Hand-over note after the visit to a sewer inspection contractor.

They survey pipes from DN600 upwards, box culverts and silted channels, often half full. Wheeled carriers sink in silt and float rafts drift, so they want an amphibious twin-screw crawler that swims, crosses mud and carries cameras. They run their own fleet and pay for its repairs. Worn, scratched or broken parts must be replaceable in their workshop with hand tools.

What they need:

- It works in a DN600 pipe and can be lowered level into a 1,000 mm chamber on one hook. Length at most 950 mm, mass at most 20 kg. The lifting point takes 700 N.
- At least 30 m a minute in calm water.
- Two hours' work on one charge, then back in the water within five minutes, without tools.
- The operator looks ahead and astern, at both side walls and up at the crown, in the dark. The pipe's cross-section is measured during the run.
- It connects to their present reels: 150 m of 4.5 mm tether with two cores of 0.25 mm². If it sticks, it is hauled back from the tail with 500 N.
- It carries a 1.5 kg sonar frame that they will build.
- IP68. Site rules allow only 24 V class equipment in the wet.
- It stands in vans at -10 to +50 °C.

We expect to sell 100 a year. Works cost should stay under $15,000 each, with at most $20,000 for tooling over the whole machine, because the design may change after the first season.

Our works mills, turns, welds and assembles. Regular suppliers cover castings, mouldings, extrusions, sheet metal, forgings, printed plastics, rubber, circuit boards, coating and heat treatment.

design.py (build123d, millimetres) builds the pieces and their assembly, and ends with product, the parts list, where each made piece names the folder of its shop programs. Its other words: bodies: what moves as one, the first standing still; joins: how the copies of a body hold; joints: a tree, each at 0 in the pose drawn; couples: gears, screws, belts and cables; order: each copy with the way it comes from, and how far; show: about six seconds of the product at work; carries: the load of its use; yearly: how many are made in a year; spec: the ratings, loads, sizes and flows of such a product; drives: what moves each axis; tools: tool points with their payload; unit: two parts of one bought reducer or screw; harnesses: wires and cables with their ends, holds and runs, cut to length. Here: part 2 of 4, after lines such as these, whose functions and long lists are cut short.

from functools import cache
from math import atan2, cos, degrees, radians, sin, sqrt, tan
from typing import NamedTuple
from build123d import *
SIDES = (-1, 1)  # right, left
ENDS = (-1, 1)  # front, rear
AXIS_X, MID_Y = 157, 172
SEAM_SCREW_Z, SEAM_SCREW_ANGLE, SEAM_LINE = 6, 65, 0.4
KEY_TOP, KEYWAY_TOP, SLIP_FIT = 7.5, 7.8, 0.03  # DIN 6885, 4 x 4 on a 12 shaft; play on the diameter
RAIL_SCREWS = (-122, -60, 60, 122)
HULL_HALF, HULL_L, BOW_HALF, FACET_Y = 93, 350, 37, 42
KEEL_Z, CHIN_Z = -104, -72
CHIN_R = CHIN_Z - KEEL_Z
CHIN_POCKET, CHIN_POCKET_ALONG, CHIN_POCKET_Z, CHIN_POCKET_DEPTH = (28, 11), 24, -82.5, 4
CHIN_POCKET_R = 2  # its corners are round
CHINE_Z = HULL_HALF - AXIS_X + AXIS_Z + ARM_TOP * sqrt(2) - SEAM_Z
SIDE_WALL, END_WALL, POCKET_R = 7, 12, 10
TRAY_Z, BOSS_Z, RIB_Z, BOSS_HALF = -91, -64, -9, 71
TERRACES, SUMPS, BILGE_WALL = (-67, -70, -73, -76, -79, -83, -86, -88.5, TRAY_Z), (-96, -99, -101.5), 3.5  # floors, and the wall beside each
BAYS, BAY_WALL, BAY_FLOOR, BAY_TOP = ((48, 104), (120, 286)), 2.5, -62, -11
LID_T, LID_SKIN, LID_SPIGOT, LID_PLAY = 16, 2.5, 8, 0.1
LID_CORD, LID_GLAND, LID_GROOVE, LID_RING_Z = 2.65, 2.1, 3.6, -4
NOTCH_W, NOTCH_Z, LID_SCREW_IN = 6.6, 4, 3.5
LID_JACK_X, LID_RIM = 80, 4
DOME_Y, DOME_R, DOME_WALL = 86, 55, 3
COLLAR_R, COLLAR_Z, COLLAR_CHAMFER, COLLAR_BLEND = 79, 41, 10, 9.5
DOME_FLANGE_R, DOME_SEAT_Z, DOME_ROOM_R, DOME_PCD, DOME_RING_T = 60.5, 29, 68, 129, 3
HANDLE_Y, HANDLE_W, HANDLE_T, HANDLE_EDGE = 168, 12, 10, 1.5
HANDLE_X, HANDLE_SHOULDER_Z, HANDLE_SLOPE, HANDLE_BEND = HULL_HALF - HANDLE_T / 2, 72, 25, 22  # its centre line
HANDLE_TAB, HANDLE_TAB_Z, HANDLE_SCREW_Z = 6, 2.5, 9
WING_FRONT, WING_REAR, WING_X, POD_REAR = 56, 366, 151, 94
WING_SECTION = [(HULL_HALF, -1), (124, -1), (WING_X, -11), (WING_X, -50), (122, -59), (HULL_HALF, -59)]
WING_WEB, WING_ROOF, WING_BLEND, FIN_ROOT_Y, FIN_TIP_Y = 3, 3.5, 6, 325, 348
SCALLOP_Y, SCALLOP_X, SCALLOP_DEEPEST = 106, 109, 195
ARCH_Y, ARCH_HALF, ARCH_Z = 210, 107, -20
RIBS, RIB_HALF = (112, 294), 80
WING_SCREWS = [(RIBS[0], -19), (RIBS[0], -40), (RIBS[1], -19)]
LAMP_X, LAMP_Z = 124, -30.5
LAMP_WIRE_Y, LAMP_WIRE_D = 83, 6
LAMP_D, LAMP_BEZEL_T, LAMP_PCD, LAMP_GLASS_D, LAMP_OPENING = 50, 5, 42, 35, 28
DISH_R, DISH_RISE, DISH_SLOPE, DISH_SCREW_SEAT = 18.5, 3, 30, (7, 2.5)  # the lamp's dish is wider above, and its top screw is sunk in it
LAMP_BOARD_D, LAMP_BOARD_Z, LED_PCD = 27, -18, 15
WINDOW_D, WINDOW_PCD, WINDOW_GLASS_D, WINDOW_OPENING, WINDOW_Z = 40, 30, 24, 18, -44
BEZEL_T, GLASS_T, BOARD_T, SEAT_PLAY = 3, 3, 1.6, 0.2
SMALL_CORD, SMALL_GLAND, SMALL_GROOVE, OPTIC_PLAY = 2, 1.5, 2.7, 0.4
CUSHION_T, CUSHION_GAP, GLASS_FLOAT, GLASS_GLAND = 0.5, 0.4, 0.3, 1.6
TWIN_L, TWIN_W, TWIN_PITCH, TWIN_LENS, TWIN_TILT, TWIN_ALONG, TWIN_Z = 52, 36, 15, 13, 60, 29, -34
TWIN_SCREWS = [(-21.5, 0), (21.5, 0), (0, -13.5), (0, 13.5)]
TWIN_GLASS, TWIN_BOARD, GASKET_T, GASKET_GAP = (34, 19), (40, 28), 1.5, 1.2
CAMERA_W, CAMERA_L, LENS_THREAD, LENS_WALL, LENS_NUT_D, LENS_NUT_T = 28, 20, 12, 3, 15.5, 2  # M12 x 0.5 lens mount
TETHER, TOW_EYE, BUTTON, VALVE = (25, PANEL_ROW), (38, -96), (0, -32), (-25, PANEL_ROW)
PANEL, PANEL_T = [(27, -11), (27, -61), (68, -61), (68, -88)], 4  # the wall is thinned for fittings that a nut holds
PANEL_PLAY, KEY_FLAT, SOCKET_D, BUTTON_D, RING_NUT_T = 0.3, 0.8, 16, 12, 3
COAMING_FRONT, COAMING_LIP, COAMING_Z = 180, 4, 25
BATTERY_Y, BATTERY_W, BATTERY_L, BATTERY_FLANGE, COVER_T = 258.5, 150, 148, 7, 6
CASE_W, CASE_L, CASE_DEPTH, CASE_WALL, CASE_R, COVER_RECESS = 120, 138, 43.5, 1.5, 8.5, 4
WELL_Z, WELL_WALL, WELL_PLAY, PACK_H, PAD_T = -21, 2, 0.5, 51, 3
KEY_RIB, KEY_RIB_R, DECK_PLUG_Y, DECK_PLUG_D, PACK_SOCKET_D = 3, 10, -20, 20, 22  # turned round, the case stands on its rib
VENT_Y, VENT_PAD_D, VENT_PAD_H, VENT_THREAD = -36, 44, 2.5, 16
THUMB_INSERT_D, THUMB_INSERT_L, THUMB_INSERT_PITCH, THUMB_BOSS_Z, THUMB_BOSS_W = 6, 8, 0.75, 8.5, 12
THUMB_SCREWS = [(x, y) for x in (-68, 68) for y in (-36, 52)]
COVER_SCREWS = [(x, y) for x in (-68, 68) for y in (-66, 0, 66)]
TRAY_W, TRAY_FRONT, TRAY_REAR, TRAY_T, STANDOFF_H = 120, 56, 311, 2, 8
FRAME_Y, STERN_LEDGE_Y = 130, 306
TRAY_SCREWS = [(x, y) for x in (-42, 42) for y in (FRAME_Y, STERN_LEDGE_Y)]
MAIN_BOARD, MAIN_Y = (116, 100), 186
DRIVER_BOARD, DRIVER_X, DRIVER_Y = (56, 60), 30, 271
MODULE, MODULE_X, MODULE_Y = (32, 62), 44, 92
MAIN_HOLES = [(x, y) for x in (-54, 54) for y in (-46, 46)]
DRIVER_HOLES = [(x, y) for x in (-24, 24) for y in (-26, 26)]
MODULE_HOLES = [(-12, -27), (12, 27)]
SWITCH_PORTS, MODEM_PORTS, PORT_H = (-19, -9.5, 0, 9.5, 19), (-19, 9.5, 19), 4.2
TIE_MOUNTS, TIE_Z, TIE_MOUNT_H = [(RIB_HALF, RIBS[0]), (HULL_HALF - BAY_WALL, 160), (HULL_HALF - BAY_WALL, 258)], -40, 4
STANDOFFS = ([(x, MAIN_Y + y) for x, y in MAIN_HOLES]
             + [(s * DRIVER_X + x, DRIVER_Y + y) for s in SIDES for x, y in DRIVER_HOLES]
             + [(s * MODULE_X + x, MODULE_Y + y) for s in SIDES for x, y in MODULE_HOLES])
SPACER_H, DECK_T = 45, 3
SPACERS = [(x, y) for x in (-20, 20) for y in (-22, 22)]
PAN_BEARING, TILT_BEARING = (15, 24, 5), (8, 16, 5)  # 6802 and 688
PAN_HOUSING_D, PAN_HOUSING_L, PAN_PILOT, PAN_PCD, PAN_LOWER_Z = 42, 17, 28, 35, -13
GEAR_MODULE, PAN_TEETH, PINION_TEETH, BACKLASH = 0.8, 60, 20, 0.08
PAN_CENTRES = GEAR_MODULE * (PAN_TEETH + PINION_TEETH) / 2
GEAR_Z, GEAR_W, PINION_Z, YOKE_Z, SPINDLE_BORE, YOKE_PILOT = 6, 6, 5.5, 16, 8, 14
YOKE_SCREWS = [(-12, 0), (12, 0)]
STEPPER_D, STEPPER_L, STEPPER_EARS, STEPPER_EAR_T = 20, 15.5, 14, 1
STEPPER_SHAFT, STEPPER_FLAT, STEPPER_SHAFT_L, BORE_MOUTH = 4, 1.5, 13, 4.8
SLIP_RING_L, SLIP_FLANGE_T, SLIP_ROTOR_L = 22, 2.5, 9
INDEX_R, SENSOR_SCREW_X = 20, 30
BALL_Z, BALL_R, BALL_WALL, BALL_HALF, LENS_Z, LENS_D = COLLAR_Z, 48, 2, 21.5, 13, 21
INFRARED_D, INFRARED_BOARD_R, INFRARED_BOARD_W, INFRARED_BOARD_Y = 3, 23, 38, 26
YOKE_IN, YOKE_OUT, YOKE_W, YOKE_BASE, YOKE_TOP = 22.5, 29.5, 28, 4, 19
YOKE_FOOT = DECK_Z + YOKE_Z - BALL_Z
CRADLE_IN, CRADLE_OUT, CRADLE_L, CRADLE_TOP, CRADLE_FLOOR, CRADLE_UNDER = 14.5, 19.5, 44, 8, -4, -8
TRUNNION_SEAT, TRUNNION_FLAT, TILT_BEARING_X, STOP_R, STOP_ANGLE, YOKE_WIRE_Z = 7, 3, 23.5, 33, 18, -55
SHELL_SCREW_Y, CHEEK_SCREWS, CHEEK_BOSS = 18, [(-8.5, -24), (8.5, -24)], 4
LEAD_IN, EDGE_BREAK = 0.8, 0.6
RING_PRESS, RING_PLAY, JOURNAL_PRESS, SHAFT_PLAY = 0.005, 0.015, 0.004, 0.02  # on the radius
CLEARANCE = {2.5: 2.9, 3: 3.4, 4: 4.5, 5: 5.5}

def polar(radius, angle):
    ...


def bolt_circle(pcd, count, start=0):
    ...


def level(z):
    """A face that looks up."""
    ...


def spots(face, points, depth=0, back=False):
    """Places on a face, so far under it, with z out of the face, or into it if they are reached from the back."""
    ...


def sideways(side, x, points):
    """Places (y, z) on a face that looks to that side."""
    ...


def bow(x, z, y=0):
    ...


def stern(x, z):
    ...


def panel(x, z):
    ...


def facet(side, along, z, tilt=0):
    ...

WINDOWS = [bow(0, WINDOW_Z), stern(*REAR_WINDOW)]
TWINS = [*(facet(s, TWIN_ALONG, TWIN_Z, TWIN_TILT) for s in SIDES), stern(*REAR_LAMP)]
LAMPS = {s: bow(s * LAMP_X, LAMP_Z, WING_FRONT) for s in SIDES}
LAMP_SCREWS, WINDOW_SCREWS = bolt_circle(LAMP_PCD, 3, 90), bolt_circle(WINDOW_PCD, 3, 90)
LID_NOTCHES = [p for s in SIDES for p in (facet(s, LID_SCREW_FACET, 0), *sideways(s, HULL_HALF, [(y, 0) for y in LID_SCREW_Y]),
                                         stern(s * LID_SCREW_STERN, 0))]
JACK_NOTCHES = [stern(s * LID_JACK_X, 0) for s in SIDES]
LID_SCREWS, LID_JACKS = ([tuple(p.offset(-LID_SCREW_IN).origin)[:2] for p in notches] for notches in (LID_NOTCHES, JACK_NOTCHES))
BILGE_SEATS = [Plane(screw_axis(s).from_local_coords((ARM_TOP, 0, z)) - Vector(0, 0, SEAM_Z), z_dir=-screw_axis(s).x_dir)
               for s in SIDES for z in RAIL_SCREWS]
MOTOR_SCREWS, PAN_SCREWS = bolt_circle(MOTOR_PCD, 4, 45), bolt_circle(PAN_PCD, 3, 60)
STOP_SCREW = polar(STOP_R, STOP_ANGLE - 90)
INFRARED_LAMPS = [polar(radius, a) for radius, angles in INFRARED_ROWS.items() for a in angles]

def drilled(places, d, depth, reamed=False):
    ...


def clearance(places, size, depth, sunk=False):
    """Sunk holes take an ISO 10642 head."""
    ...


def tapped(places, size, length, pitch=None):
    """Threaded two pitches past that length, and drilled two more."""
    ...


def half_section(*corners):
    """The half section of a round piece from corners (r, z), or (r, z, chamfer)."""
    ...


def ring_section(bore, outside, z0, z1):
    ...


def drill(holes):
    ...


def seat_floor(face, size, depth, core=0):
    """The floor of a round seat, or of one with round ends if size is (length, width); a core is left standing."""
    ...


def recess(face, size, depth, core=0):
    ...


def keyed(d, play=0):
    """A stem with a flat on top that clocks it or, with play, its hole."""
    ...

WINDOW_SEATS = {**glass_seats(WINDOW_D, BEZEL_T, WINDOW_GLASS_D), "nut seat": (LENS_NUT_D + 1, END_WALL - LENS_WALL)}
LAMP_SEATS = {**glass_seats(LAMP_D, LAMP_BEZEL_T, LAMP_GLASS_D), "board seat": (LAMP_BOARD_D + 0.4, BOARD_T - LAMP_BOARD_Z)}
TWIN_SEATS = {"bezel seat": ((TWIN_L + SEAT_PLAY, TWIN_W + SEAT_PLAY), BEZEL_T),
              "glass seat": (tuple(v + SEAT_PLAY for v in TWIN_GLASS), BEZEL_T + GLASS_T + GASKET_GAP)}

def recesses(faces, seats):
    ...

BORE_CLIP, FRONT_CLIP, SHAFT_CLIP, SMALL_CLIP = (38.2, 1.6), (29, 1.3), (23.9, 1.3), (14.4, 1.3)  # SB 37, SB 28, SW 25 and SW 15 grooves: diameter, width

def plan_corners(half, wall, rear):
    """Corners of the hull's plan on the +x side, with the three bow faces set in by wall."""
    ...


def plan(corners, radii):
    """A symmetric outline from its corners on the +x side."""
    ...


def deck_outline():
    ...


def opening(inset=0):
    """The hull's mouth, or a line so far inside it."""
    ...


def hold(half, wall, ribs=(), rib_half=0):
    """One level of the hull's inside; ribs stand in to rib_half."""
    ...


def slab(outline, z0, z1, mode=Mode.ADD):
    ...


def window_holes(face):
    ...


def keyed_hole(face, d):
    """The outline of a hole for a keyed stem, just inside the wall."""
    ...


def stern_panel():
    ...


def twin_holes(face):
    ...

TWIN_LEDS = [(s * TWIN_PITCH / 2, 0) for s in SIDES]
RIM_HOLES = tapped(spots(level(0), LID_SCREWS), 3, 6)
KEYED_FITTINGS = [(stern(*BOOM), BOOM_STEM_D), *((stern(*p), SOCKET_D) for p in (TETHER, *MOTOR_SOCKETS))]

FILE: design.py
STERN_HOLES = (window_holes(WINDOWS[1]) + twin_holes(TWINS[2]) + drilled([panel(*BUTTON), panel(*VALVE)], BUTTON_D + 0.2, PANEL_T)
               + tapped([stern(*TOW_EYE)], 6, 10))
HULL_JIG_HOLES = (tapped(BILGE_SEATS, 5, 7.5) + tapped(spots(level(TRAY_Z), TRAY_SCREWS), 3, 6)
                  + [h for s in SIDES for h in tapped(sideways(s, HULL_HALF, WING_SCREWS), 4, 7)]
                  + [h for s in SIDES for h in drilled(sideways(s, HULL_HALF, [(LAMP_WIRE_Y, LAMP_Z)]), LAMP_WIRE_D, SIDE_WALL)])
# The bilges lean at 45 degrees; each is given by a place on its upper edge
HULL_BEVELS = [p for s in SIDES for p in sideways(s, HULL_HALF, [(0, CHINE_Z)])]
# A fine seam runs over the facets and the bow; under it the chin rounds into the keel, and each facet has a pocket
CHIN_SEAMS, CHIN_SEAM_HALF = [*(facet(s, BOW_HALF, CHIN_Z) for s in SIDES), bow(0, CHIN_Z)], BOW_HALF + 3
CHIN_POCKETS = [facet(s, CHIN_POCKET_ALONG, CHIN_POCKET_Z) for s in SIDES]


def chin_pocket(face):
    with BuildSketch(face.offset(-CHIN_POCKET_DEPTH)) as floor:
        RectangleRounded(*CHIN_POCKET, CHIN_POCKET_R)
    return floor.sketch


def bilge(z):
    """Half the inside's width at that height, and the wall that it leaves at the bow."""
    chin = CHIN_R - sqrt((CHIN_Z - SUMPS[-1]) ** 2 - (CHIN_Z - z) ** 2)
    return min(int(HULL_HALF + z - CHINE_Z - BILGE_WALL), HULL_HALF - SIDE_WALL), max(round(chin), END_WALL)


def holds():
    """The levels of the hull's inside as (outline, floor, top): ribs for the wing screws, bosses for the rail screws, steps along the bilge"""
    levels = [(opening(), RIB_Z, 0), (hold(HULL_HALF - SIDE_WALL, END_WALL, RIBS, RIB_HALF), BOSS_Z, RIB_Z)]
    for z in TERRACES:
        half, wall = bilge(z)
        levels.append((hold(half, wall, [MID_Y + y for y in RAIL_SCREWS] if half > BOSS_HALF else (), BOSS_HALF), z, levels[-1][1]))
    for z, top in zip(SUMPS, (TRAY_Z, *SUMPS)):
        half, wall = bilge(z)
        sumps = (plan_corners(half, wall, FRAME_Y - 4), [(half, FRAME_Y + 4), (half, STERN_LEDGE_Y - 4)], [(half, STERN_LEDGE_Y + 4), (half, HULL_L - 18)])
        levels += [(plan(corners, [POCKET_R] * 3), z, top) for corners in sumps]
    return levels


def bay(side, front, rear):
    """An undercut that thins the side wall between the ribs"""
    with BuildSketch() as outline:
        with Locations((side * (HULL_HALF - BAY_WALL - 23), (front + rear) / 2)):
            RectangleRounded(46, rear - front, 17)
    return outline.sketch


def make_hull():
    with BuildPart() as hull:
        slab(deck_outline(), KEEL_Z, 0)
        for edge in HULL_BEVELS:
            split(bisect_by=Plane(edge.origin, z_dir=edge.z_dir - Vector(0, 0, 1)), keep=Keep.BOTTOM)
        with BuildSketch(Plane.YZ):
            with Locations((CHIN_R, CHIN_Z)):
                Rectangle(2 * CHIN_R, 2 * CHIN_R, align=Align.MAX)
                Circle(CHIN_R, mode=Mode.SUBTRACT)
        extrude(amount=HULL_HALF, both=True, mode=Mode.SUBTRACT)
        for seam in CHIN_SEAMS:
            with BuildSketch(Plane(seam.origin, seam.z_dir, seam.x_dir)):
                Polygon((-SEAM_LINE, 0), (SEAM_LINE, -2 * SEAM_LINE), (SEAM_LINE, 2 * SEAM_LINE), align=None)
            extrude(amount=CHIN_SEAM_HALF, both=True, mode=Mode.SUBTRACT)
        for face in CHIN_POCKETS:
            extrude(chin_pocket(face), CHIN_POCKET_DEPTH, dir=face.z_dir, mode=Mode.SUBTRACT)
        for outline, floor, top in holds():
            slab(outline, floor, top, Mode.SUBTRACT)
        for side in SIDES:
            for ends in BAYS:
                slab(bay(side, *ends), BAY_FLOOR, BAY_TOP, Mode.SUBTRACT)
        chamfer(hull.faces().sort_by(Axis.Z)[-1].inner_wires()[0].edges(), LEAD_IN)
        recesses(WINDOWS, WINDOW_SEATS)
        recesses(TWINS, TWIN_SEATS)
        extrude(stern_panel(), END_WALL, dir=(0, 1, 0), mode=Mode.SUBTRACT)
        for face, d in [(window, LENS_THREAD) for window in WINDOWS] + KEYED_FITTINGS:
            extrude(keyed_hole(face, d), END_WALL, dir=face.z_dir, mode=Mode.SUBTRACT)
        drill(RIM_HOLES + window_holes(WINDOWS[0]) + twin_holes(TWINS[0]) + twin_holes(TWINS[1]) + STERN_HOLES + HULL_JIG_HOLES)
    return hull.part


def battery_outline(grow=0, y=0):
    """The battery case's outside, or a line so far outside it."""
    with BuildSketch() as outline:
        with Locations((0, y)):
            RectangleRounded(CASE_W + 2 * grow, CASE_L + 2 * grow, CASE_R + grow)
    return outline.sketch


def keyed_battery_outline(grow=0, y=0):
    """The same with the rib on its front wall"""
    with BuildSketch() as outline:
        add(battery_outline(grow, y))
        with Locations(Location((0, y - CASE_L / 2 - KEY_RIB + KEY_RIB_R, 0), 90)):
            Circle(KEY_RIB_R + grow)
        fillet([v for v in outline.vertices() if abs(v.X) < 2 * KEY_RIB_R], KEY_RIB_R + 1 - grow)
    return outline.sketch


def deck_plug_hole():
    return Pos(0, BATTERY_Y + DECK_PLUG_Y) * keyed(DECK_PLUG_D, PANEL_PLAY)


HANDLE_SEATS = [p for s in SIDES for p in sideways(s, HULL_HALF, [(HANDLE_Y, HANDLE_SCREW_Z)])]
THUMB_INSERTS = spots(level(COAMING_Z), [(x, BATTERY_Y + y) for x, y in THUMB_SCREWS])
LID_TOP_HOLES = tapped(THUMB_INSERTS, THUMB_INSERT_D, THUMB_INSERT_L, THUMB_INSERT_PITCH)
LID_JIG_HOLES = (tapped([p.offset(-HANDLE_TAB) for p in HANDLE_SEATS], 4, 6)
                 + tapped(spots(Plane((0, DOME_Y, DOME_SEAT_Z)), bolt_circle(DOME_PCD, 6), back=True), 3, 5))


# Two of the lid's screws, moved to the tapped holes at the stern, jack its greased seal out
LID_RIM_HOLES = clearance(spots(level(0), LID_SCREWS, back=True), 3, NOTCH_Z + 0.5) + tapped(spots(level(0), LID_JACKS, back=True), 3, NOTCH_Z)
LIP_Z = COAMING_Z + BATTERY_FLANGE - 0.3
# Seats for the dome as (diameter, height over the seam)
DOME_SEATS = {"ring seat": (2 * DOME_ROOM_R, DOME_SEAT_Z), "flange seat": (2 * DOME_FLANGE_R + 0.6, DOME_SEAT_Z + DOME_WALL),
              "seal seat": (2 * (DOME_R + LID_GROOVE), DOME_SEAT_Z + DOME_WALL + LID_GLAND), "bore": (2 * DOME_R + 0.6, COLLAR_Z + 0.5)}
UNDER_DOME, COLLAR_ROOM_Z = Plane((0, DOME_Y, 0), (0, 1, 0), (0, 0, -1)), 28


def coaming_outline():
    return plan([(BATTERY_W / 2, COAMING_FRONT), (BATTERY_W / 2, BATTERY_Y + BATTERY_L / 2)], (1.5, 3))


def lip_outline():
    return plan([(BATTERY_W / 2, COAMING_FRONT), (BATTERY_W / 2, COAMING_FRONT + COAMING_LIP)], (1.5, 1.5))


def lid_hollow(bosses=()):
    """The hollow underside, round the battery well and the bosses for the handle and, higher up, the thumb screws"""
    well = WELL_PLAY + WELL_WALL
    with BuildSketch() as hollow:
        add(opening(LID_RIM))
        add(keyed_battery_outline(well, BATTERY_Y), mode=Mode.SUBTRACT)
        smooth = {tuple(round(c, 3) for c in v) for v in hollow.vertices()}
        with Locations((0, BATTERY_Y)):
            Rectangle(CASE_W + 2 * well, HULL_L, align=(Align.CENTER, Align.MIN), mode=Mode.SUBTRACT)
        with Locations(*((s * (HULL_HALF + 2), HANDLE_Y) for s in SIDES)):
            Circle(20, mode=Mode.SUBTRACT)
        for y in bosses:
            with Locations((0, BATTERY_Y + y)):
                Rectangle(2 * HULL_HALF, THUMB_BOSS_W, mode=Mode.SUBTRACT)
        fillet([v for v in hollow.vertices() if tuple(round(c, 3) for c in v) not in smooth], 6.5)
    return hollow.sketch


THUMB_ROWS = sorted({y for _, y in THUMB_SCREWS})
COAMING_ROOM_Z, COLLAR_CELL_Z = COAMING_Z - LID_SKIN, 35.5


def coaming_rooms():
    """They lighten the coaming between the thumb screws"""
    (front, rear), inner, outer = THUMB_ROWS, CASE_W / 2 + WELL_PLAY + WELL_WALL, BATTERY_W / 2 - WELL_WALL
    with BuildSketch() as rooms:
        with Locations(*((s * (inner + outer) / 2, BATTERY_Y + (front + rear) / 2) for s in SIDES)):
            RectangleRounded(outer - inner, rear - front - THUMB_BOSS_W - 6, 4.5)
    return rooms.sketch


def collar_cells():
    """They lighten the collar between the dome's screws, except over the bow's spigot"""
    with BuildLine() as track:
        CenterArc((0, 0), DOME_FLANGE_R + 6.3, -49, 38)
    with BuildSketch() as cells:
        with Locations((0, DOME_Y)), PolarLocations(0, 5, 0, 300):
            SlotArc(track.wire(), 8.8)
    return cells.sketch


def collar_room():
    """The hollow inside the collar, flattened behind the bow's spigot"""
    with BuildSketch() as room:
        with Locations(Location((0, DOME_Y, 0), -90)):
            Circle(COLLAR_R - 5.5)
        Rectangle(2 * HULL_HALF, 2 * (END_WALL + LID_RIM + 0.5), mode=Mode.SUBTRACT)
        fillet(room.vertices(), POCKET_R)
    return room.sketch


def lid_notches():
    with BuildSketch(*(Plane((x, y, 0), p.z_dir, (0, 0, 1)) for (x, y), p in zip(LID_SCREWS + LID_JACKS, LID_NOTCHES + JACK_NOTCHES))) as notches:
        SlotCenterPoint((NOTCH_W / 2, 0), (0, 0), NOTCH_W)
    return notches.sketch


def handle_seats():
    with BuildSketch() as seats:
        with Locations(*((s * (HULL_HALF + HANDLE_TAB), HANDLE_Y) for s in SIDES)):
            RectangleRounded(4 * HANDLE_TAB, HANDLE_W + 0.4, 2.6)
    return seats.sketch


def make_lid():
    with BuildPart() as lid:
        with BuildSketch(Plane.YZ.shift_origin((0, DOME_Y, 0))):  # dome collar
            with BuildLine():
                Polyline((COLLAR_R + COLLAR_BLEND, LID_T), (0, LID_T), (0, COLLAR_Z), (COLLAR_R - COLLAR_CHAMFER, COLLAR_Z),
                         (COLLAR_R, COLLAR_Z - COLLAR_CHAMFER), (COLLAR_R, LID_T + COLLAR_BLEND))
                TangentArc((COLLAR_R, LID_T + COLLAR_BLEND), (COLLAR_R + COLLAR_BLEND, LID_T), tangent=(0, -1))
            make_face()
        revolve(axis=Axis((0, DOME_Y, 0), (0, 0, 1)))
        slab(deck_outline(), 0, COLLAR_Z, Mode.INTERSECT)
        slab(deck_outline(), 0, LID_T)
        slab(coaming_outline(), LID_T, COAMING_Z)
        slab(lip_outline(), COAMING_Z, LIP_Z)
        # Spigot with the seal's groove
        slab(opening(LID_PLAY), -LID_SPIGOT, 0)
        chamfer(lid.faces().sort_by(Axis.Z)[0].edges(), EDGE_BREAK)
        with BuildSketch(level(LID_RING_Z)):
            add(opening())
            add(opening(LID_GLAND), mode=Mode.SUBTRACT)
        extrude(amount=LID_GROOVE / 2, both=True, mode=Mode.SUBTRACT)
        slab(lid_hollow(), -LID_SPIGOT, THUMB_BOSS_Z, Mode.SUBTRACT)
        slab(lid_hollow(THUMB_ROWS), THUMB_BOSS_Z, LID_T - LID_SKIN, Mode.SUBTRACT)
        slab(coaming_rooms(), LID_T - LID_SKIN, COAMING_ROOM_Z, Mode.SUBTRACT)
        slab(collar_room(), 0, COLLAR_ROOM_Z, Mode.SUBTRACT)
        recesses([UNDER_DOME], DOME_SEATS)
        slab(collar_cells(), 0, COLLAR_CELL_Z, Mode.SUBTRACT)
        # Battery well
        slab(keyed_battery_outline(WELL_PLAY + WELL_WALL, BATTERY_Y), WELL_Z - WELL_WALL, 0)
        slab(keyed_battery_outline(WELL_PLAY, BATTERY_Y), WELL_Z, COAMING_Z, Mode.SUBTRACT)
        slab(deck_plug_hole(), WELL_Z - WELL_WALL, WELL_Z, Mode.SUBTRACT)
        slab(lid_notches(), NOTCH_Z, COAMING_Z, Mode.SUBTRACT)
        slab(handle_seats(), HANDLE_TAB_Z, LID_T, Mode.SUBTRACT)
        drill(LID_RIM_HOLES + LID_TOP_HOLES + LID_JIG_HOLES)
    return lid.part


def make_dome_ring():
    with BuildPart() as ring:
        with BuildSketch():
            Circle(DOME_ROOM_R - 0.3)
            Circle(DOME_R - DOME_WALL, mode=Mode.SUBTRACT)
            with PolarLocations(DOME_PCD / 2, 6):
                SlotCenterPoint((3, 0), (0, 0), CLEARANCE[3], mode=Mode.SUBTRACT)
        extrude(amount=DOME_RING_T)
    return ring.part


def wing_lamp_holes(side):
    return tapped(spots(LAMPS[side], LAMP_SCREWS, LAMP_BEZEL_T), 3, 5.5) + drilled([LAMPS[side].offset(LAMP_BOARD_Z - BOARD_T)], 10, 12)


def wing_side_holes(side):
    wire = Plane((side * HULL_HALF, LAMP_WIRE_Y, LAMP_Z), z_dir=(-side, 0, 0))
    return clearance(sideways(side, HULL_HALF + WING_WEB, WING_SCREWS), 4, WING_WEB, sunk=True) + drilled([wire], LAMP_WIRE_D, LAMP_X - HULL_HALF - 1)


def fin_face(x):
    """The y of the rear fin's slanted front face."""
    root = HULL_HALF + WING_WEB
    return FIN_ROOT_Y + (FIN_TIP_Y - FIN_ROOT_Y) * (x - root) / (WING_X - root)


def wing_ceiling(x):
    """The height of the underside of the wing's roof."""
    (crease, top), (edge, eave) = WING_SECTION[1:3]
    return top - WING_ROOF + min(0, (eave - top) * (x - crease) / (edge - crease))


def wing_grip():
    """The hollow under the wing's roof, where a hand lifts the vehicle."""
    root, crease, out, below = HULL_HALF + WING_WEB, WING_SECTION[1][0], WING_X + 15, KEEL_Z
    with BuildPart() as grip:
        with BuildSketch(Plane.XZ):
            Polygon(*((x, wing_ceiling(x)) for x in (out, crease, root)), (root, below), (out, below), align=None)
        extrude(amount=WING_REAR, dir=(0, 1, 0))
        with BuildSketch():
            Polygon((root, POD_REAR), (out, POD_REAR), (out, fin_face(out)), (root, fin_face(root)), align=None)
        extrude(amount=below, mode=Mode.INTERSECT)
        fillet([e for e in grip.edges() if e.center().X < out - 1 and e.center().Z > below + 1], WING_BLEND)
    return grip.part


WING_FOOT, WING_TOP = WING_SECTION[-1][1], WING_SECTION[0][1]
FIN_POCKET_Z, LEAD_SEAL = -14, (13.2, SMALL_GLAND, 13.2 - 2 * SMALL_GROOVE)


def wing_scallop():
    with BuildSketch() as scallop:
        with BuildLine():
            front = TangentArc((SCALLOP_X, SCALLOP_DEEPEST), (WING_X + 1, SCALLOP_Y), tangent=(0, -1))
            rear = TangentArc((SCALLOP_X, SCALLOP_DEEPEST), (WING_X + 1, FIN_TIP_Y - WING_BLEND), tangent=(0, 1))
            Line(front @ 1, rear @ 1)
        make_face()
    return scallop.sketch


def wing_arch():
    with BuildSketch(Plane.YZ.offset(HULL_HALF + WING_WEB + WING_BLEND)) as arch:
        with BuildLine():
            span = ThreePointArc((ARCH_Y - ARCH_HALF, WING_FOOT), (ARCH_Y, ARCH_Z), (ARCH_Y + ARCH_HALF, WING_FOOT))
            Line(span @ 0, span @ 1)
        make_face()
    return arch.sketch


def fin_pocket():
    """Lightens the fin from below"""
    inner, outer, rear = HULL_HALF + WING_WEB, WING_X - WING_WEB, WING_REAR - WING_WEB
    with BuildSketch() as pocket:
        Polygon(*((x, fin_face(x) + WING_ROOF) for x in (inner, outer)), (outer, rear), (inner, rear), align=None)
        fillet(pocket.vertices(), 6.5)
    return pocket.sketch


POD_WALL, POD_DUCT_R, POD_ROOM_Y, POD_ROOM_X, POD_CELL_Y, POD_CELL_X = 2.5, 8.5, 63.5, 102.5, 78, 127


def pod_pockets():
    """They lighten the lamp's pod from the hull's side, round the duct for its lead, each as (floor, depth)"""
    rear, top, bottom = POD_REAR - POD_WALL, WING_TOP - WING_ROOF, WING_FOOT + WING_ROOF
    with BuildSketch(Plane.YZ.offset(POD_ROOM_X)) as room:
        Polygon((POD_ROOM_Y, bottom), (rear, bottom), (rear, top), (POD_ROOM_Y, top), align=None)
        SlotCenterPoint((POD_REAR, LAMP_Z), (LAMP_WIRE_Y, LAMP_Z), 2 * POD_DUCT_R, mode=Mode.SUBTRACT)
        fillet([v for v in room.vertices() if not POD_ROOM_Y + 1 < v.X < rear - 1], 5.5)
    with BuildSketch(Plane.YZ.offset(POD_CELL_X)) as cells:
        for low, high in ((bottom, LAMP_Z - POD_DUCT_R), (LAMP_Z + POD_DUCT_R, top)):
            with Locations((POD_CELL_Y, low)):
                RectangleRounded(rear - POD_CELL_Y, high - low, 5.5, align=Align.MIN)
    return [(room.sketch, POD_ROOM_X - HULL_HALF), (cells.sketch, POD_CELL_X - POD_ROOM_X)]


def pod_drain(side):
    return drilled(spots(level(WING_FOOT), [(side * (POD_ROOM_X + 4), (POD_CELL_Y + POD_REAR - POD_WALL) / 2)], back=True), 5, WING_ROOF + 1)


@cache
def make_left_wing():
    with BuildPart() as wing:
        with BuildSketch(Plane.XZ.offset(-WING_FRONT)):
            Polygon(*reversed(WING_SECTION), align=None)
        extrude(amount=WING_REAR - WING_FRONT, dir=(0, 1, 0))
        add(wing_grip(), mode=Mode.SUBTRACT)  # its corners are blended for a ball mill
        slab(wing_scallop(), WING_FOOT, 0, Mode.SUBTRACT)
        extrude(wing_arch(), WING_WEB + WING_BLEND, dir=(-1, 0, 0), mode=Mode.SUBTRACT)
        slab(fin_pocket(), WING_FOOT, FIN_POCKET_Z, Mode.SUBTRACT)
        for floor, depth in pod_pockets():
            extrude(floor, depth, dir=(-1, 0, 0), mode=Mode.SUBTRACT)
        recesses([LAMPS[1]], LAMP_SEATS)
        recess(Plane((HULL_HALF, LAMP_WIRE_Y, LAMP_Z), z_dir=(-1, 0, 0)), *LEAD_SEAL)
        drill(wing_lamp_holes(1) + pod_drain(1))
        drill(wing_side_holes(1))
    return wing.part


def make_right_wing():
    with BuildPart() as wing:
        mirror(make_left_wing(), about=Plane.YZ)
    return wing.part


HANDLE_HOLES = clearance([p for s in SIDES for p in sideways(s, HULL_HALF, [(0, HANDLE_SCREW_Z)])], 4, HANDLE_TAB, sunk=True)
HANDLE_FOOT_Z = HANDLE_TAB_Z + 0.2


def handle_tabs():
    """What is left of the bar's ends, where they lie in the lid's seats."""
    with BuildSketch() as tabs:
        with Locations(*((s * HULL_HALF, 0) for s in SIDES)):
            RectangleRounded(2 * HANDLE_TAB, HANDLE_W + 0.2, 3)
    return tabs.sketch


def make_handle():
    peak = HANDLE_SHOULDER_Z + HANDLE_X * tan(radians(HANDLE_SLOPE))
    with BuildPart() as handle:
        with BuildLine(Plane.XZ):
            FilletPolyline((-HANDLE_X, HANDLE_FOOT_Z), (-HANDLE_X, HANDLE_SHOULDER_Z), (0, peak), (HANDLE_X, HANDLE_SHOULDER_Z),
                           (HANDLE_X, HANDLE_FOOT_Z), radius=HANDLE_BEND)
        with BuildSketch(Plane((-HANDLE_X, 0, HANDLE_FOOT_Z))):
            RectangleRounded(HANDLE_T, HANDLE_W, HANDLE_EDGE)
        sweep()
        with BuildSketch() as waste:
            Rectangle(2 * HULL_HALF, 2 * HANDLE_W)
            add(handle_tabs(), mode=Mode.SUBTRACT)
        extrude(waste.sketch, LID_T, mode=Mode.SUBTRACT)
        drill(HANDLE_HOLES)
    return handle.part


# ---------------------------------------------------------------- windows and lamps

def bezel_holes(seats, thickness, jack):
    """Sunk screw holes, and a tapped one to jack the bezel out."""
    return clearance(seats, 3, thickness, sunk=True) + tapped(spots(level(0), [jack]), 2.5, thickness)


LAMP_SCREW_SEATS = spots(level(-DISH_SCREW_SEAT[1]), LAMP_SCREWS[:1]) + spots(level(0), LAMP_SCREWS[1:])
LAMP_BEZEL_HOLES = bezel_holes(LAMP_SCREW_SEATS, LAMP_BEZEL_T, (0, -LAMP_PCD / 2))
WINDOW_BEZEL_HOLES = bezel_holes(spots(level(0), WINDOW_SCREWS), BEZEL_T, (0, -WINDOW_PCD / 2))
TWIN_BEZEL_HOLES = bezel_holes(spots(level(0), TWIN_SCREWS), BEZEL_T, (-8, 13.5))


def lamp_bezel_section():
    return half_section((LAMP_OPENING / 2, 0), (LAMP_D / 2, 0, 0.3), (LAMP_D / 2, -LAMP_BEZEL_T), (LAMP_OPENING / 2, -LAMP_BEZEL_T))


def make_lamp_bezel():
    with BuildPart() as bezel:
        revolve(lamp_bezel_section(), Axis.Z)
        with Locations((0, DISH_RISE)):
            Cone(0, DISH_R, DISH_R * tan(radians(DISH_SLOPE)), align=(Align.CENTER, Align.CENTER, Align.MAX), mode=Mode.SUBTRACT)
        recess(*spots(level(0), LAMP_SCREWS[:1]), *DISH_SCREW_SEAT)
        drill(LAMP_BEZEL_HOLES)
    return bezel.part


def make_window_bezel():
    with BuildPart() as bezel:
        revolve(half_section((WINDOW_OPENING / 2, 0, 0.8), (WINDOW_D / 2, 0, 0.3), (WINDOW_D / 2, -BEZEL_T), (WINDOW_OPENING / 2, -BEZEL_T)), Axis.Z)
        drill(WINDOW_BEZEL_HOLES)
    return bezel.part


def make_twin_bezel():
    with BuildPart() as bezel:
        with BuildSketch():
            SlotOverall(TWIN_L, TWIN_W)
            with Locations(*TWIN_LEDS):
                Circle(TWIN_LENS / 2, mode=Mode.SUBTRACT)
        extrude(amount=-BEZEL_T)
        drill(TWIN_BEZEL_HOLES)
    return bezel.part


def make_twin_gasket():
    """A frame 2 wide, with room to spread inward"""
    with BuildPart() as gasket:
        with BuildSketch():
            SlotOverall(*(v - 0.4 for v in TWIN_GLASS))
            SlotOverall(*(v - 4.4 for v in TWIN_GLASS), mode=Mode.SUBTRACT)
        extrude(amount=GASKET_T)
    return gasket.part


def cushion(glass_d, opening):
    """It lies between a glass and its bezel"""
    with BuildPart() as ring:
        revolve(ring_section(opening + 1, glass_d - 0.4, 0, CUSHION_T), Axis.Z)
    return ring.part


def make_lamp_cushion():
    return cushion(LAMP_GLASS_D, LAMP_OPENING)


def make_window_cushion():
    return cushion(WINDOW_GLASS_D, WINDOW_OPENING)


def make_twin_glass():
    with BuildPart() as glass:
        with BuildSketch():
            SlotOverall(*TWIN_GLASS)
        extrude(amount=-GLASS_T)
    return glass.part


def make_glass(d):
    with BuildPart() as glass:
        revolve(ring_section(0, d, -GLASS_T, 0), Axis.Z)
    return glass.part


def make_optic(height=END_WALL - BEZEL_T - GLASS_T - OPTIC_PLAY):
    """A collimator that stands over one LED."""
    with BuildPart() as optic:
        revolve(half_section((0, 3.5), (3.4, 3.5), (3.4, 0), (4.4, 0), (6.4, height - 2), (6.4, height), (3, height), (0, height - 0.8)), Axis.Z)
    return optic.part


def make_triple_optic():
    height = -LAMP_BOARD_Z - LAMP_SEATS["glass seat"][1] - OPTIC_PLAY
    cone = make_optic(height)
    with BuildPart() as optic:
        with PolarLocations(LED_PCD / 2, 3, 30):
            add(cone)
        revolve(ring_section(0, LAMP_BOARD_D, height - 2, height - 1), Axis.Z)
        revolve(ring_section(0, LAMP_BOARD_D, 0, height), Axis.Z, mode=Mode.INTERSECT)
    return optic.part


def make_lead_bush(length=5):
    """Lines the hole for a lead"""
    stem = LAMP_WIRE_D / 2 - 0.05
    with BuildPart() as bush:
        revolve(half_section((2.1, -1, 0.4), (4, -1), (4, 0), (stem, 0), (stem, length, 0.3), (2.1, length)), Axis.Z)
    return bush.part


def make_lamp_board():
    with BuildPart() as board:
        with BuildSketch():
            Circle(LAMP_BOARD_D / 2)
        extrude(amount=BOARD_T)
    return board.part


def make_twin_board():
    with BuildPart() as board:
        with BuildSketch():
            SlotOverall(*TWIN_BOARD)
        extrude(amount=BOARD_T)
    return board.part

def make_fixed_camera():
    """z = 0 is the inside of the hull's wall; a ring nut under the glass holds its barrel."""
    front = LENS_WALL + LENS_NUT_T
    with BuildPart() as camera:
        with BuildSketch():
            RectangleRounded(CAMERA_W, CAMERA_W, 2)
        extrude(amount=-CAMERA_L)
        slab(keyed(LENS_THREAD), 0, front)
        revolve(half_section((0, front), (4.5, front), (3.7, front - 1), (0, front - 0.3)), Axis.Z, mode=Mode.SUBTRACT)
    return camera.part


# ---------------------------------------------------------------- battery

CASE_HOLES = (tapped(spots(level(BATTERY_FLANGE), COVER_SCREWS), 3, BATTERY_FLANGE) + clearance(spots(level(BATTERY_FLANGE), THUMB_SCREWS), 4, BATTERY_FLANGE)
              + drilled(spots(level(CASE_WALL - CASE_DEPTH), [(0, DECK_PLUG_Y)]), PACK_SOCKET_D, CASE_WALL))
# The thumb screws' necks lie in tapped holes of the cover: undone, they stay with it and lift the battery
COVER_HOLES = (clearance(spots(level(COVER_T), COVER_SCREWS), 3, COVER_T, sunk=True) + tapped(spots(level(COVER_T), THUMB_SCREWS), 4, COVER_T)
               + tapped(spots(level(COVER_T + VENT_PAD_H), [(0, VENT_Y)]), VENT_THREAD, COVER_T + VENT_PAD_H - COVER_RECESS, 1))
COVER_SEAL_OUT = 1  # the seal's line, outside the case's wall


def case_flange():
    return plan([(BATTERY_W / 2, -BATTERY_L / 2), (BATTERY_W / 2, BATTERY_L / 2)], (3, 3))


def case_groove():
    with BuildSketch() as groove:
        add(battery_outline(COVER_SEAL_OUT + SMALL_GROOVE / 2))
        add(battery_outline(COVER_SEAL_OUT - SMALL_GROOVE / 2), mode=Mode.SUBTRACT)
    return groove.sketch


def make_battery_case():
    with BuildPart() as case:
        slab(case_flange(), 0, BATTERY_FLANGE)
        slab(keyed_battery_outline(), -CASE_DEPTH, 0)
        chamfer(case.faces().sort_by(Axis.Z)[0].edges(), LEAD_IN)
        slab(battery_outline(-CASE_WALL), CASE_WALL - CASE_DEPTH, BATTERY_FLANGE, Mode.SUBTRACT)
        slab(case_groove(), BATTERY_FLANGE - SMALL_GLAND, BATTERY_FLANGE, Mode.SUBTRACT)
        drill(CASE_HOLES)
    return case.part


def cover_outline():
    return plan([(BATTERY_W / 2, COAMING_FRONT - BATTERY_Y), (BATTERY_W / 2, BATTERY_L / 2)], (3, 3))


def vent_pad():
    return seat_floor(Plane((0, VENT_Y, COVER_T)), VENT_PAD_D, 0)


def make_battery_cover():
    with BuildPart() as cover:
        slab(cover_outline(), 0, COVER_T)
        chamfer(cover.faces().sort_by(Axis.Z)[-1].edges(), EDGE_BREAK)
        slab(battery_outline(-CASE_WALL), 0, COVER_RECESS, Mode.SUBTRACT)
        extrude(vent_pad(), VENT_PAD_H)
        drill(COVER_HOLES)
    return cover.part


def make_battery_vent():
    stem = COVER_RECESS - COVER_T - VENT_PAD_H
    with BuildPart() as vent:
        revolve(half_section((0, 0), (6, 0), (6, stem), (VENT_THREAD / 2, stem, 0.5), (VENT_THREAD / 2, 0), (17, 0), (17, 2.5, 1.2), (3, 2.5),
                             (3, 5.5, 0.3), (0, 5.5)), Axis.Z)
    return vent.part


def make_battery_pad():
    with BuildPart() as pad:
        with BuildSketch():
            add(battery_outline(-6))
            with Locations((0, -CASE_L / 2)):  # the way to the vent
                SlotCenterToCenter(CASE_L + 2 * VENT_Y, VENT_THREAD + 8, rotation=90, mode=Mode.SUBTRACT)
        extrude(amount=PAD_T)
    return pad.part


DECK_PLUG_L, PLUG_NOSE_D, PLUG_NOSE_L, PLUG_KEY_Z, PLUG_GLAND, PLUG_RING_Z = 10, 16, 13, 9, 1.15, 6.5


def make_cell_pack():
    """Twenty-four 18650 cells in two layers, 37 high, over a layer of 14 for the socket, the fuse and the protection board."""
    floor = COAMING_Z - CASE_DEPTH + CASE_WALL - WELL_Z
    with BuildPart() as socket:
        revolve(half_section((0, -CASE_WALL), (PLUG_NOSE_D / 2 + LEAD_IN, -CASE_WALL), (PLUG_NOSE_D / 2, 0), (PLUG_NOSE_D / 2, PLUG_KEY_Z + 0.5 - floor),
                             (0, PLUG_KEY_Z + 0.5 - floor)), Axis.Z)
        slab(keyed(PLUG_NOSE_D), 0, PLUG_NOSE_L + 0.5 - floor)
    with BuildPart() as pack:
        slab(battery_outline(-CASE_WALL - 0.8), 0, PACK_H)
        with Locations((0, DECK_PLUG_Y)):
            Cylinder(PACK_SOCKET_D / 2 - 0.1, 2 * CASE_WALL)
            add(socket.part, mode=Mode.SUBTRACT)
    return pack.part


def make_deck_plug():
    """One flat clocks it in the lid, another in the pack's socket."""
    stem, nose = DECK_PLUG_D / 2, PLUG_NOSE_D / 2 - 0.1
    with BuildPart() as plug:
        revolve(half_section((0, 0), (stem + 4.5, 0), (stem + 4.5, 2), (nose, 2), (nose, PLUG_NOSE_L, 1), (0, PLUG_NOSE_L)), Axis.Z)
        slab(keyed(DECK_PLUG_D), -DECK_PLUG_L, 0)
        slab(seat_floor(level(0), DECK_PLUG_D, 0) - keyed(2 * nose), PLUG_KEY_Z, PLUG_NOSE_L, Mode.SUBTRACT)
        revolve(ring_section(DECK_PLUG_D + 1.9, DECK_PLUG_D + 6.1, 0, PLUG_GLAND), Axis.Z, mode=Mode.SUBTRACT)
        revolve(ring_section(PLUG_NOSE_D - 2 * PLUG_GLAND, PLUG_NOSE_D, PLUG_RING_Z - 1.05, PLUG_RING_Z + 1.05), Axis.Z, mode=Mode.SUBTRACT)
    return plug.part


THUMB_L, THUMB_NECK_L = 20, 13.5


def make_thumb_screw():
    with BuildPart() as screw:
        revolve(half_section((0, -THUMB_L), (2, -THUMB_L, 0.4), (2, -THUMB_NECK_L), (1.5, -THUMB_NECK_L), (1.5, 0), (3.5, 0), (3.5, 5), (7, 5, 0.5),
                             (7, 8.5, 0.5), (0, 8.5)), Axis.Z)
    return screw.part


# ---------------------------------------------------------------- tray and boards

TRAY_SEATS = drilled(spots(level(TRAY_T), STANDOFFS), 4.2, TRAY_T)


def make_tray():
    with BuildPart() as tray:
        with BuildSketch():
            add(plan([(TRAY_W / 2, TRAY_FRONT), (TRAY_W / 2, TRAY_REAR)], (9, 4)))
            with Locations((0, DOME_Y)):
                Circle(18, mode=Mode.SUBTRACT)
            with Locations(*TRAY_SCREWS, *((x, DOME_Y + y) for x, y in SPACERS)):
                Circle(CLEARANCE[3] / 2, mode=Mode.SUBTRACT)
            with Locations((0, MAIN_Y)):
                RectangleRounded(92, 84, 8, mode=Mode.SUBTRACT)
            with Locations(*((s * DRIVER_X, DRIVER_Y) for s in SIDES)):
                RectangleRounded(40, 42, 8, mode=Mode.SUBTRACT)
        extrude(amount=TRAY_T)
        drill(TRAY_SEATS)
    return tray.part


def board_outline(size, holes):
    with BuildSketch() as outline:
        RectangleRounded(*size, 2)
        with Locations(*holes):
            Circle(3.2 / 2, mode=Mode.SUBTRACT)
    return outline.sketch


def make_main_board():
    with BuildPart() as board:
        extrude(board_outline(MAIN_BOARD, MAIN_HOLES), BOARD_T)
    return board.part


def make_driver_board():
    with BuildPart() as board:
        extrude(board_outline(DRIVER_BOARD, DRIVER_HOLES), BOARD_T)
    return board.part


def make_module(ports):
    """A bought board with a row of upright JST GH sockets between its chip and its transformers."""
    with BuildPart() as module:
        extrude(board_outline(MODULE, MODULE_HOLES), BOARD_T)
        with BuildSketch(level(BOARD_T)):
            with Locations(*((0, y) for y in ports)):
                Rectangle(11, 5)
        extrude(amount=PORT_H)
        with BuildSketch(level(BOARD_T)):
            with GridLocations(22, 18, 2, 2):
                Rectangle(7, 13)
        extrude(amount=2.5)
    return module.part


def make_tie_mount():
    """The tie passes under its bridge, along y."""
    with BuildPart() as mount:
        with BuildSketch():
            RectangleRounded(12.5, 12.5, 1)
        extrude(amount=1)
        with BuildSketch(Plane.XZ):
            Rectangle(7, TIE_MOUNT_H, align=(Align.CENTER, Align.MIN))
            with Locations((0, 1)):
                Rectangle(4, 1.8, align=(Align.CENTER, Align.MIN), mode=Mode.SUBTRACT)
        extrude(amount=2, both=True)
    return mount.part


def make_desiccant():
    with BuildPart() as sachet:
        Box(8, 100, 20, align=(Align.MIN, Align.CENTER, Align.MAX))
        fillet(sachet.edges(), 2.5)
    return sachet.part


# ---------------------------------------------------------------- pan and tilt head

PAN_MOTOR_SCREWS = [(s * STEPPER_EARS, PAN_CENTRES) for s in SIDES]
DECK_HOLES = (clearance(spots(level(DECK_T), PAN_SCREWS), 3, DECK_T, sunk=True)
              + tapped(spots(level(DECK_T), [*PAN_MOTOR_SCREWS, (SENSOR_SCREW_X, 0)]), 2.5, DECK_T))


def make_pan_deck():
    with BuildPart() as deck:
        with BuildSketch():
            add(plan([(25, -28), (37, 0), (22, PAN_CENTRES + 9)], (4, 8, 4)))
            Circle(PAN_PILOT / 2 + 0.1, mode=Mode.SUBTRACT)
            with Locations((0, PAN_CENTRES)):
                Circle(4, mode=Mode.SUBTRACT)
            with Locations(*SPACERS):
                Circle(CLEARANCE[3] / 2, mode=Mode.SUBTRACT)
        extrude(amount=DECK_T)
        drill(DECK_HOLES)
    return deck.part


SLIP_RING_SCREWS = bolt_circle(PAN_PCD, 3)
PAN_HOUSING_HOLES = tapped(spots(level(0), PAN_SCREWS), 3, 5) + tapped(spots(level(-PAN_HOUSING_L), SLIP_RING_SCREWS, back=True), 3, 5.5)


def make_pan_housing():
    seat, upper, lower = PAN_BEARING[1] / 2 - RING_PRESS, DECK_T - PAN_BEARING[2], PAN_LOWER_Z + PAN_BEARING[2]
    with BuildPart() as housing:
        revolve(half_section((seat, DECK_T, 0.4), (PAN_PILOT / 2, DECK_T, 0.4), (PAN_PILOT / 2, 0), (PAN_HOUSING_D / 2, 0),
                             (PAN_HOUSING_D / 2, -PAN_HOUSING_L), (seat, -PAN_HOUSING_L, 0.4), (seat, lower), (seat - 1.2, lower),
                             (seat - 1.2, upper), (seat, upper)), Axis.Z)
        drill(PAN_HOUSING_HOLES)
    return housing.part


def gear_outline(teeth):
    """Involute spur teeth of 20 degrees; one tooth lies on +x."""
    pitch_r = GEAR_MODULE * teeth / 2
    base, root, tip = pitch_r * cos(radians(20)), pitch_r - 1.25 * GEAR_MODULE, pitch_r + GEAR_MODULE

    def half_angle(r):
        roll = sqrt(max(r / base, 1) ** 2 - 1)
        return 90 / teeth + degrees(tan(radians(20)) - radians(20) - roll + atan2(roll, 1) - BACKLASH / (2 * pitch_r))

    start = max(base, root)
    with BuildLine(mode=Mode.PRIVATE) as tooth:
        for s in SIDES:
            ThreePointArc(*(polar(r, s * half_angle(r)) for r in (start, (start + tip) / 2, tip)))
            if root < base:
                Line(*(polar(r, s * half_angle(r)) for r in (root, base)))
        Line(polar(tip, -half_angle(tip)), polar(tip, half_angle(tip)))
        Line(polar(root, half_angle(root)), polar(root, 360 / teeth - half_angle(root)))
    return Face(Wire([e.rotate(Axis.Z, 360 * k / teeth) for k in range(teeth) for e in tooth.edges()]))


def flatted(less=0):
    """The stepper's shaft with its flat toward +x, or a line so far inside it."""
    with BuildSketch() as outline:
        Circle(STEPPER_SHAFT / 2 - less)
        with Locations((STEPPER_FLAT - less, 0)):
            Rectangle(STEPPER_SHAFT, STEPPER_SHAFT, align=(Align.MIN, Align.CENTER), mode=Mode.SUBTRACT)
    return outline.sketch


SPINDLE_HOLES = tapped(spots(level(YOKE_Z), YOKE_SCREWS), 3, 6) + drilled(spots(level(GEAR_Z + GEAR_W), [(INDEX_R, 0)]), 3, GEAR_W)


def spindle_section():
    journal, groove, tip = PAN_BEARING[0] / 2, SMALL_CLIP[0] / 2, GEAR_MODULE * (PAN_TEETH + 2) / 2
    end, clip = 1 - PAN_HOUSING_L, PAN_LOWER_Z - SMALL_CLIP[1]
    return half_section((SPINDLE_BORE / 2, end), (journal, end, 0.5), (journal, clip), (groove, clip), (groove, PAN_LOWER_Z),
                        (journal, PAN_LOWER_Z), (journal, DECK_T), (8.7, DECK_T), (8.7, GEAR_Z), (tip, GEAR_Z), (tip, GEAR_Z + GEAR_W),
                        (16, GEAR_Z + GEAR_W), (16, YOKE_Z), (YOKE_PILOT / 2 - 0.03, YOKE_Z), (YOKE_PILOT / 2 - 0.03, YOKE_Z + YOKE_BASE, 0.5),
                        (SPINDLE_BORE / 2, YOKE_Z + YOKE_BASE, LEAD_IN))


def make_pan_spindle():
    with BuildPart() as spindle:
        revolve(spindle_section(), Axis.Z)
        with BuildSketch(level(GEAR_Z)):
            Circle(PAN_CENTRES)
            add(gear_outline(PAN_TEETH), mode=Mode.SUBTRACT)
        extrude(amount=GEAR_W, mode=Mode.SUBTRACT)
        drill(SPINDLE_HOLES)
    return spindle.part


def make_pan_pinion():
    """It slides onto the shaft as far as the flat goes."""
    with BuildPart() as pinion:
        slab(gear_outline(PINION_TEETH), 0, GEAR_W + 1)
        slab(flatted(-SHAFT_PLAY), 0, GEAR_W + 1, Mode.SUBTRACT)
        revolve(half_section((0, 0), (BORE_MOUTH / 2, 0), (0, BORE_MOUTH / 2)), Axis.Z, mode=Mode.SUBTRACT)
    return pinion.part


def make_stepper():
    with BuildPart() as motor:
        revolve(half_section((0, -STEPPER_L), (STEPPER_D / 2, -STEPPER_L, 1), (STEPPER_D / 2, 0), (0, 0)), Axis.Z)
        with BuildSketch():
            SlotCenterPoint((0, 0), (STEPPER_EARS, 0), 6.5)
        extrude(amount=-STEPPER_EAR_T)
        recess(level(0), 13, 0.4)
        recess(level(0), STEPPER_SHAFT + 0.06, 6)
        drill(clearance(spots(level(0), [(s * STEPPER_EARS, 0) for s in SIDES]), 2.5, STEPPER_EAR_T))
    return motor.part


def make_stepper_shaft(flat_from):
    with BuildPart() as shaft:
        revolve(ring_section(0, STEPPER_SHAFT, -5.95, flat_from), Axis.Z)
        slab(flatted(), flat_from, STEPPER_SHAFT_L)
        chamfer(shaft.faces().sort_by(Axis.Z)[-1].edges(), 0.3)
    return shaft.part


def make_slip_ring():
    with BuildPart() as ring:
        revolve(half_section((0, -SLIP_RING_L), (11, -SLIP_RING_L, 1), (11, -SLIP_FLANGE_T), (PAN_HOUSING_D / 2, -SLIP_FLANGE_T),
                             (PAN_HOUSING_D / 2, 0), (3.95, 0), (3.95, -16), (0, -16)), Axis.Z)
        drill(clearance(spots(level(0), SLIP_RING_SCREWS), 3, SLIP_FLANGE_T))
    return ring.part


def make_slip_ring_rotor():
    with BuildPart() as rotor:
        revolve(half_section((0, -15.95), (3.9, -15.95), (3.9, SLIP_ROTOR_L, 0.4), (0, SLIP_ROTOR_L)), Axis.Z)
    return rotor.part


def make_home_sensor():
    with BuildPart() as sensor:
        with BuildSketch():
            with Locations(((INDEX_R + SENSOR_SCREW_X) / 2, 0)):
                RectangleRounded(SENSOR_SCREW_X - INDEX_R + 6, 7, 1)
        extrude(amount=2)
        drill(clearance(spots(level(2), [(SENSOR_SCREW_X, 0)]), 2.5, 2))
    return sensor.part


YOKE_T = YOKE_OUT - YOKE_IN
TILT_MOTOR_SCREWS = [(0, s * STEPPER_EARS) for s in SIDES]
TILT_SEAT_D, TILT_SEAT_DEPTH, TILT_SEAT_LEAD = TILT_BEARING[1] + 2 * RING_PLAY, YOKE_OUT - TILT_BEARING_X, 0.4
TILT_SEATS = [p for s in SIDES for p in sideways(s, YOKE_OUT, [(0, 0)])]
YOKE_HOLES = (drilled(TILT_SEATS, TILT_BEARING[1] - 2, YOKE_T)
              + [h._replace(sink=5.6) for h in tapped(sideways(-1, YOKE_OUT, [STOP_SCREW]), 2.5, YOKE_T)]
              + drilled(sideways(1, YOKE_OUT, [(0, YOKE_WIRE_Z)]), LAMP_WIRE_D, YOKE_T)
              + tapped(sideways(1, YOKE_OUT, TILT_MOTOR_SCREWS + CHEEK_SCREWS) + sideways(-1, YOKE_OUT, CHEEK_SCREWS), 2.5, YOKE_T)
              + drilled(spots(level(YOKE_FOOT), [(0, 0)], back=True), YOKE_PILOT, YOKE_BASE, reamed=True)
              + clearance(spots(level(YOKE_FOOT), YOKE_SCREWS, back=True), 3, YOKE_BASE))


def channel(inside, outside, under, floor, top, radius):
    """A U that opens upward, seen along y."""
    with BuildSketch(Plane.XZ) as outline:
        Polygon((outside, under), (outside, top), (inside, top), (inside, floor), (-inside, floor), (-inside, top), (-outside, top),
                (-outside, under), align=None)
        if radius:
            fillet([v for v in outline.vertices() if abs(v.Y - floor) < 0.1], radius)
    return outline.sketch


def yoke_outline():
    return channel(YOKE_IN, YOKE_OUT, YOKE_FOOT, YOKE_FOOT + YOKE_BASE, YOKE_TOP, 6.5)


def make_yoke():
    with BuildPart() as yoke:
        extrude(yoke_outline(), YOKE_W / 2, both=True)
        recesses(TILT_SEATS, {"bearing": (TILT_SEAT_D, TILT_SEAT_DEPTH)})
        chamfer([e for e in yoke.edges().filter_by(GeomType.CIRCLE) if abs(e.arc_center.X) > YOKE_OUT - 0.1], TILT_SEAT_LEAD)
        drill(YOKE_HOLES)
    return yoke.part


SHELL_SCREWS = [(e * SHELL_SCREW_Y, 1) for e in ENDS]
BLOCK_SCREWS = [(0, e * 13) for e in ENDS]
CRADLE_T = CRADLE_OUT - CRADLE_IN
SET_SCREWS = [(s * (CRADLE_IN + CRADLE_OUT) / 2, 0) for s in SIDES]
CRADLE_SIDE_HOLES = ([h._replace(sink=TRUNNION_SEAT + 0.4) for s in SIDES for h in drilled(sideways(s, CRADLE_OUT, [(0, 0)]), TRUNNION_SEAT, CRADLE_T, reamed=True)]
                     + tapped(spots(level(CRADLE_TOP), SET_SCREWS), 2.5, CRADLE_TOP - TRUNNION_FLAT)
                     + tapped([p for s in SIDES for p in sideways(s, CRADLE_OUT, SHELL_SCREWS)], 2.5, CRADLE_T))
CRADLE_FLOOR_HOLES = (clearance(spots(level(CRADLE_FLOOR), BLOCK_SCREWS), 2.5, CRADLE_FLOOR - CRADLE_UNDER)
                      + drilled(spots(level(CRADLE_FLOOR), [(0, 0)]), 14, CRADLE_FLOOR - CRADLE_UNDER))


def make_cradle():
    with BuildPart() as cradle:
        extrude(channel(CRADLE_IN, CRADLE_OUT, CRADLE_UNDER, CRADLE_FLOOR, CRADLE_TOP, 0), CRADLE_L / 2, both=True)
        drill(CRADLE_SIDE_HOLES)
        drill(CRADLE_FLOOR_HOLES)
    return cradle.part


TRUNNION_END, TRUNNION_FLAT_L = YOKE_OUT - 0.2, 4


def trunnion_section():
    """It slides through its bearing up to the cradle; the two heads then centre the ball between the inner rings."""
    seat, journal, head = (TRUNNION_SEAT - SLIP_FIT) / 2, (TILT_BEARING[0] - SLIP_FIT) / 2, TILT_BEARING_X + TILT_BEARING[2]
    return half_section((0, CRADLE_IN), (seat, CRADLE_IN, 0.4), (seat, CRADLE_OUT), (journal, CRADLE_OUT), (journal, head), (4.9, head),
                        (4.9, TRUNNION_END), (0, TRUNNION_END))


def trunnion_flat():
    """The set screw's seat."""
    with BuildSketch(Plane.YZ.offset(TRUNNION_FLAT)) as flat:
        with Locations((0, CRADLE_IN)):
            RectangleRounded(2 * TRUNNION_SEAT, 2 * TRUNNION_FLAT_L, 3)
    return flat.sketch


def make_trunnion():
    with BuildPart() as trunnion:
        revolve(trunnion_section(), Axis.Z)
        slab(flatted(-SHAFT_PLAY), CRADLE_IN, YOKE_OUT, Mode.SUBTRACT)
        revolve(half_section((0, TRUNNION_END), (BORE_MOUTH / 2, TRUNNION_END), (0, TRUNNION_END - BORE_MOUTH / 2)), Axis.Z, mode=Mode.SUBTRACT)
        extrude(trunnion_flat(), TRUNNION_SEAT, mode=Mode.SUBTRACT)
    return trunnion.part


def make_zoom_camera():
    with BuildPart() as camera:
        with BuildSketch(level(CRADLE_FLOOR)):
            with Locations((0, -4)):
                RectangleRounded(CAMERA_W, 46, 2)
        extrude(amount=2 * LENS_Z + 2 - CRADLE_FLOOR)
        lens = Plane((0, 0, LENS_Z), (1, 0, 0), (0, -1, 0))
        revolve(lens * half_section((0, 26), (LENS_D / 2, 26), (LENS_D / 2, 41, 0.6), (8, 41), (6.5, 39), (0, 40)), Axis(lens.origin, lens.z_dir))
        board = lens.offset(INFRARED_BOARD_Y)
        with BuildSketch(board):
            Circle(INFRARED_BOARD_R)
            Rectangle(INFRARED_BOARD_W, 2 * BALL_R, mode=Mode.INTERSECT)
        extrude(amount=BOARD_T)
        for lamp in spots(board, INFRARED_LAMPS):  # each infrared lamp stands on a spacer, with its tip in the ball's skin
            with BuildSketch(lamp):
                Circle(INFRARED_D / 2)
            extrude(amount=sqrt(BALL_R ** 2 - lamp.origin.X ** 2 - lamp.origin.Z ** 2) - INFRARED_BOARD_Y)
        drill(tapped(spots(level(CRADLE_FLOOR), BLOCK_SCREWS, back=True), 2.5, 4))
    return camera.part


def ball_zone(radius, x0, x1):
    """Half the section of a ball between two planes across the tilt axis."""
    with BuildSketch() as zone:
        Circle(radius)
        with Locations((x0, 0)):
            Rectangle(x1 - x0, radius, align=Align.MIN, mode=Mode.INTERSECT)
    return zone.sketch
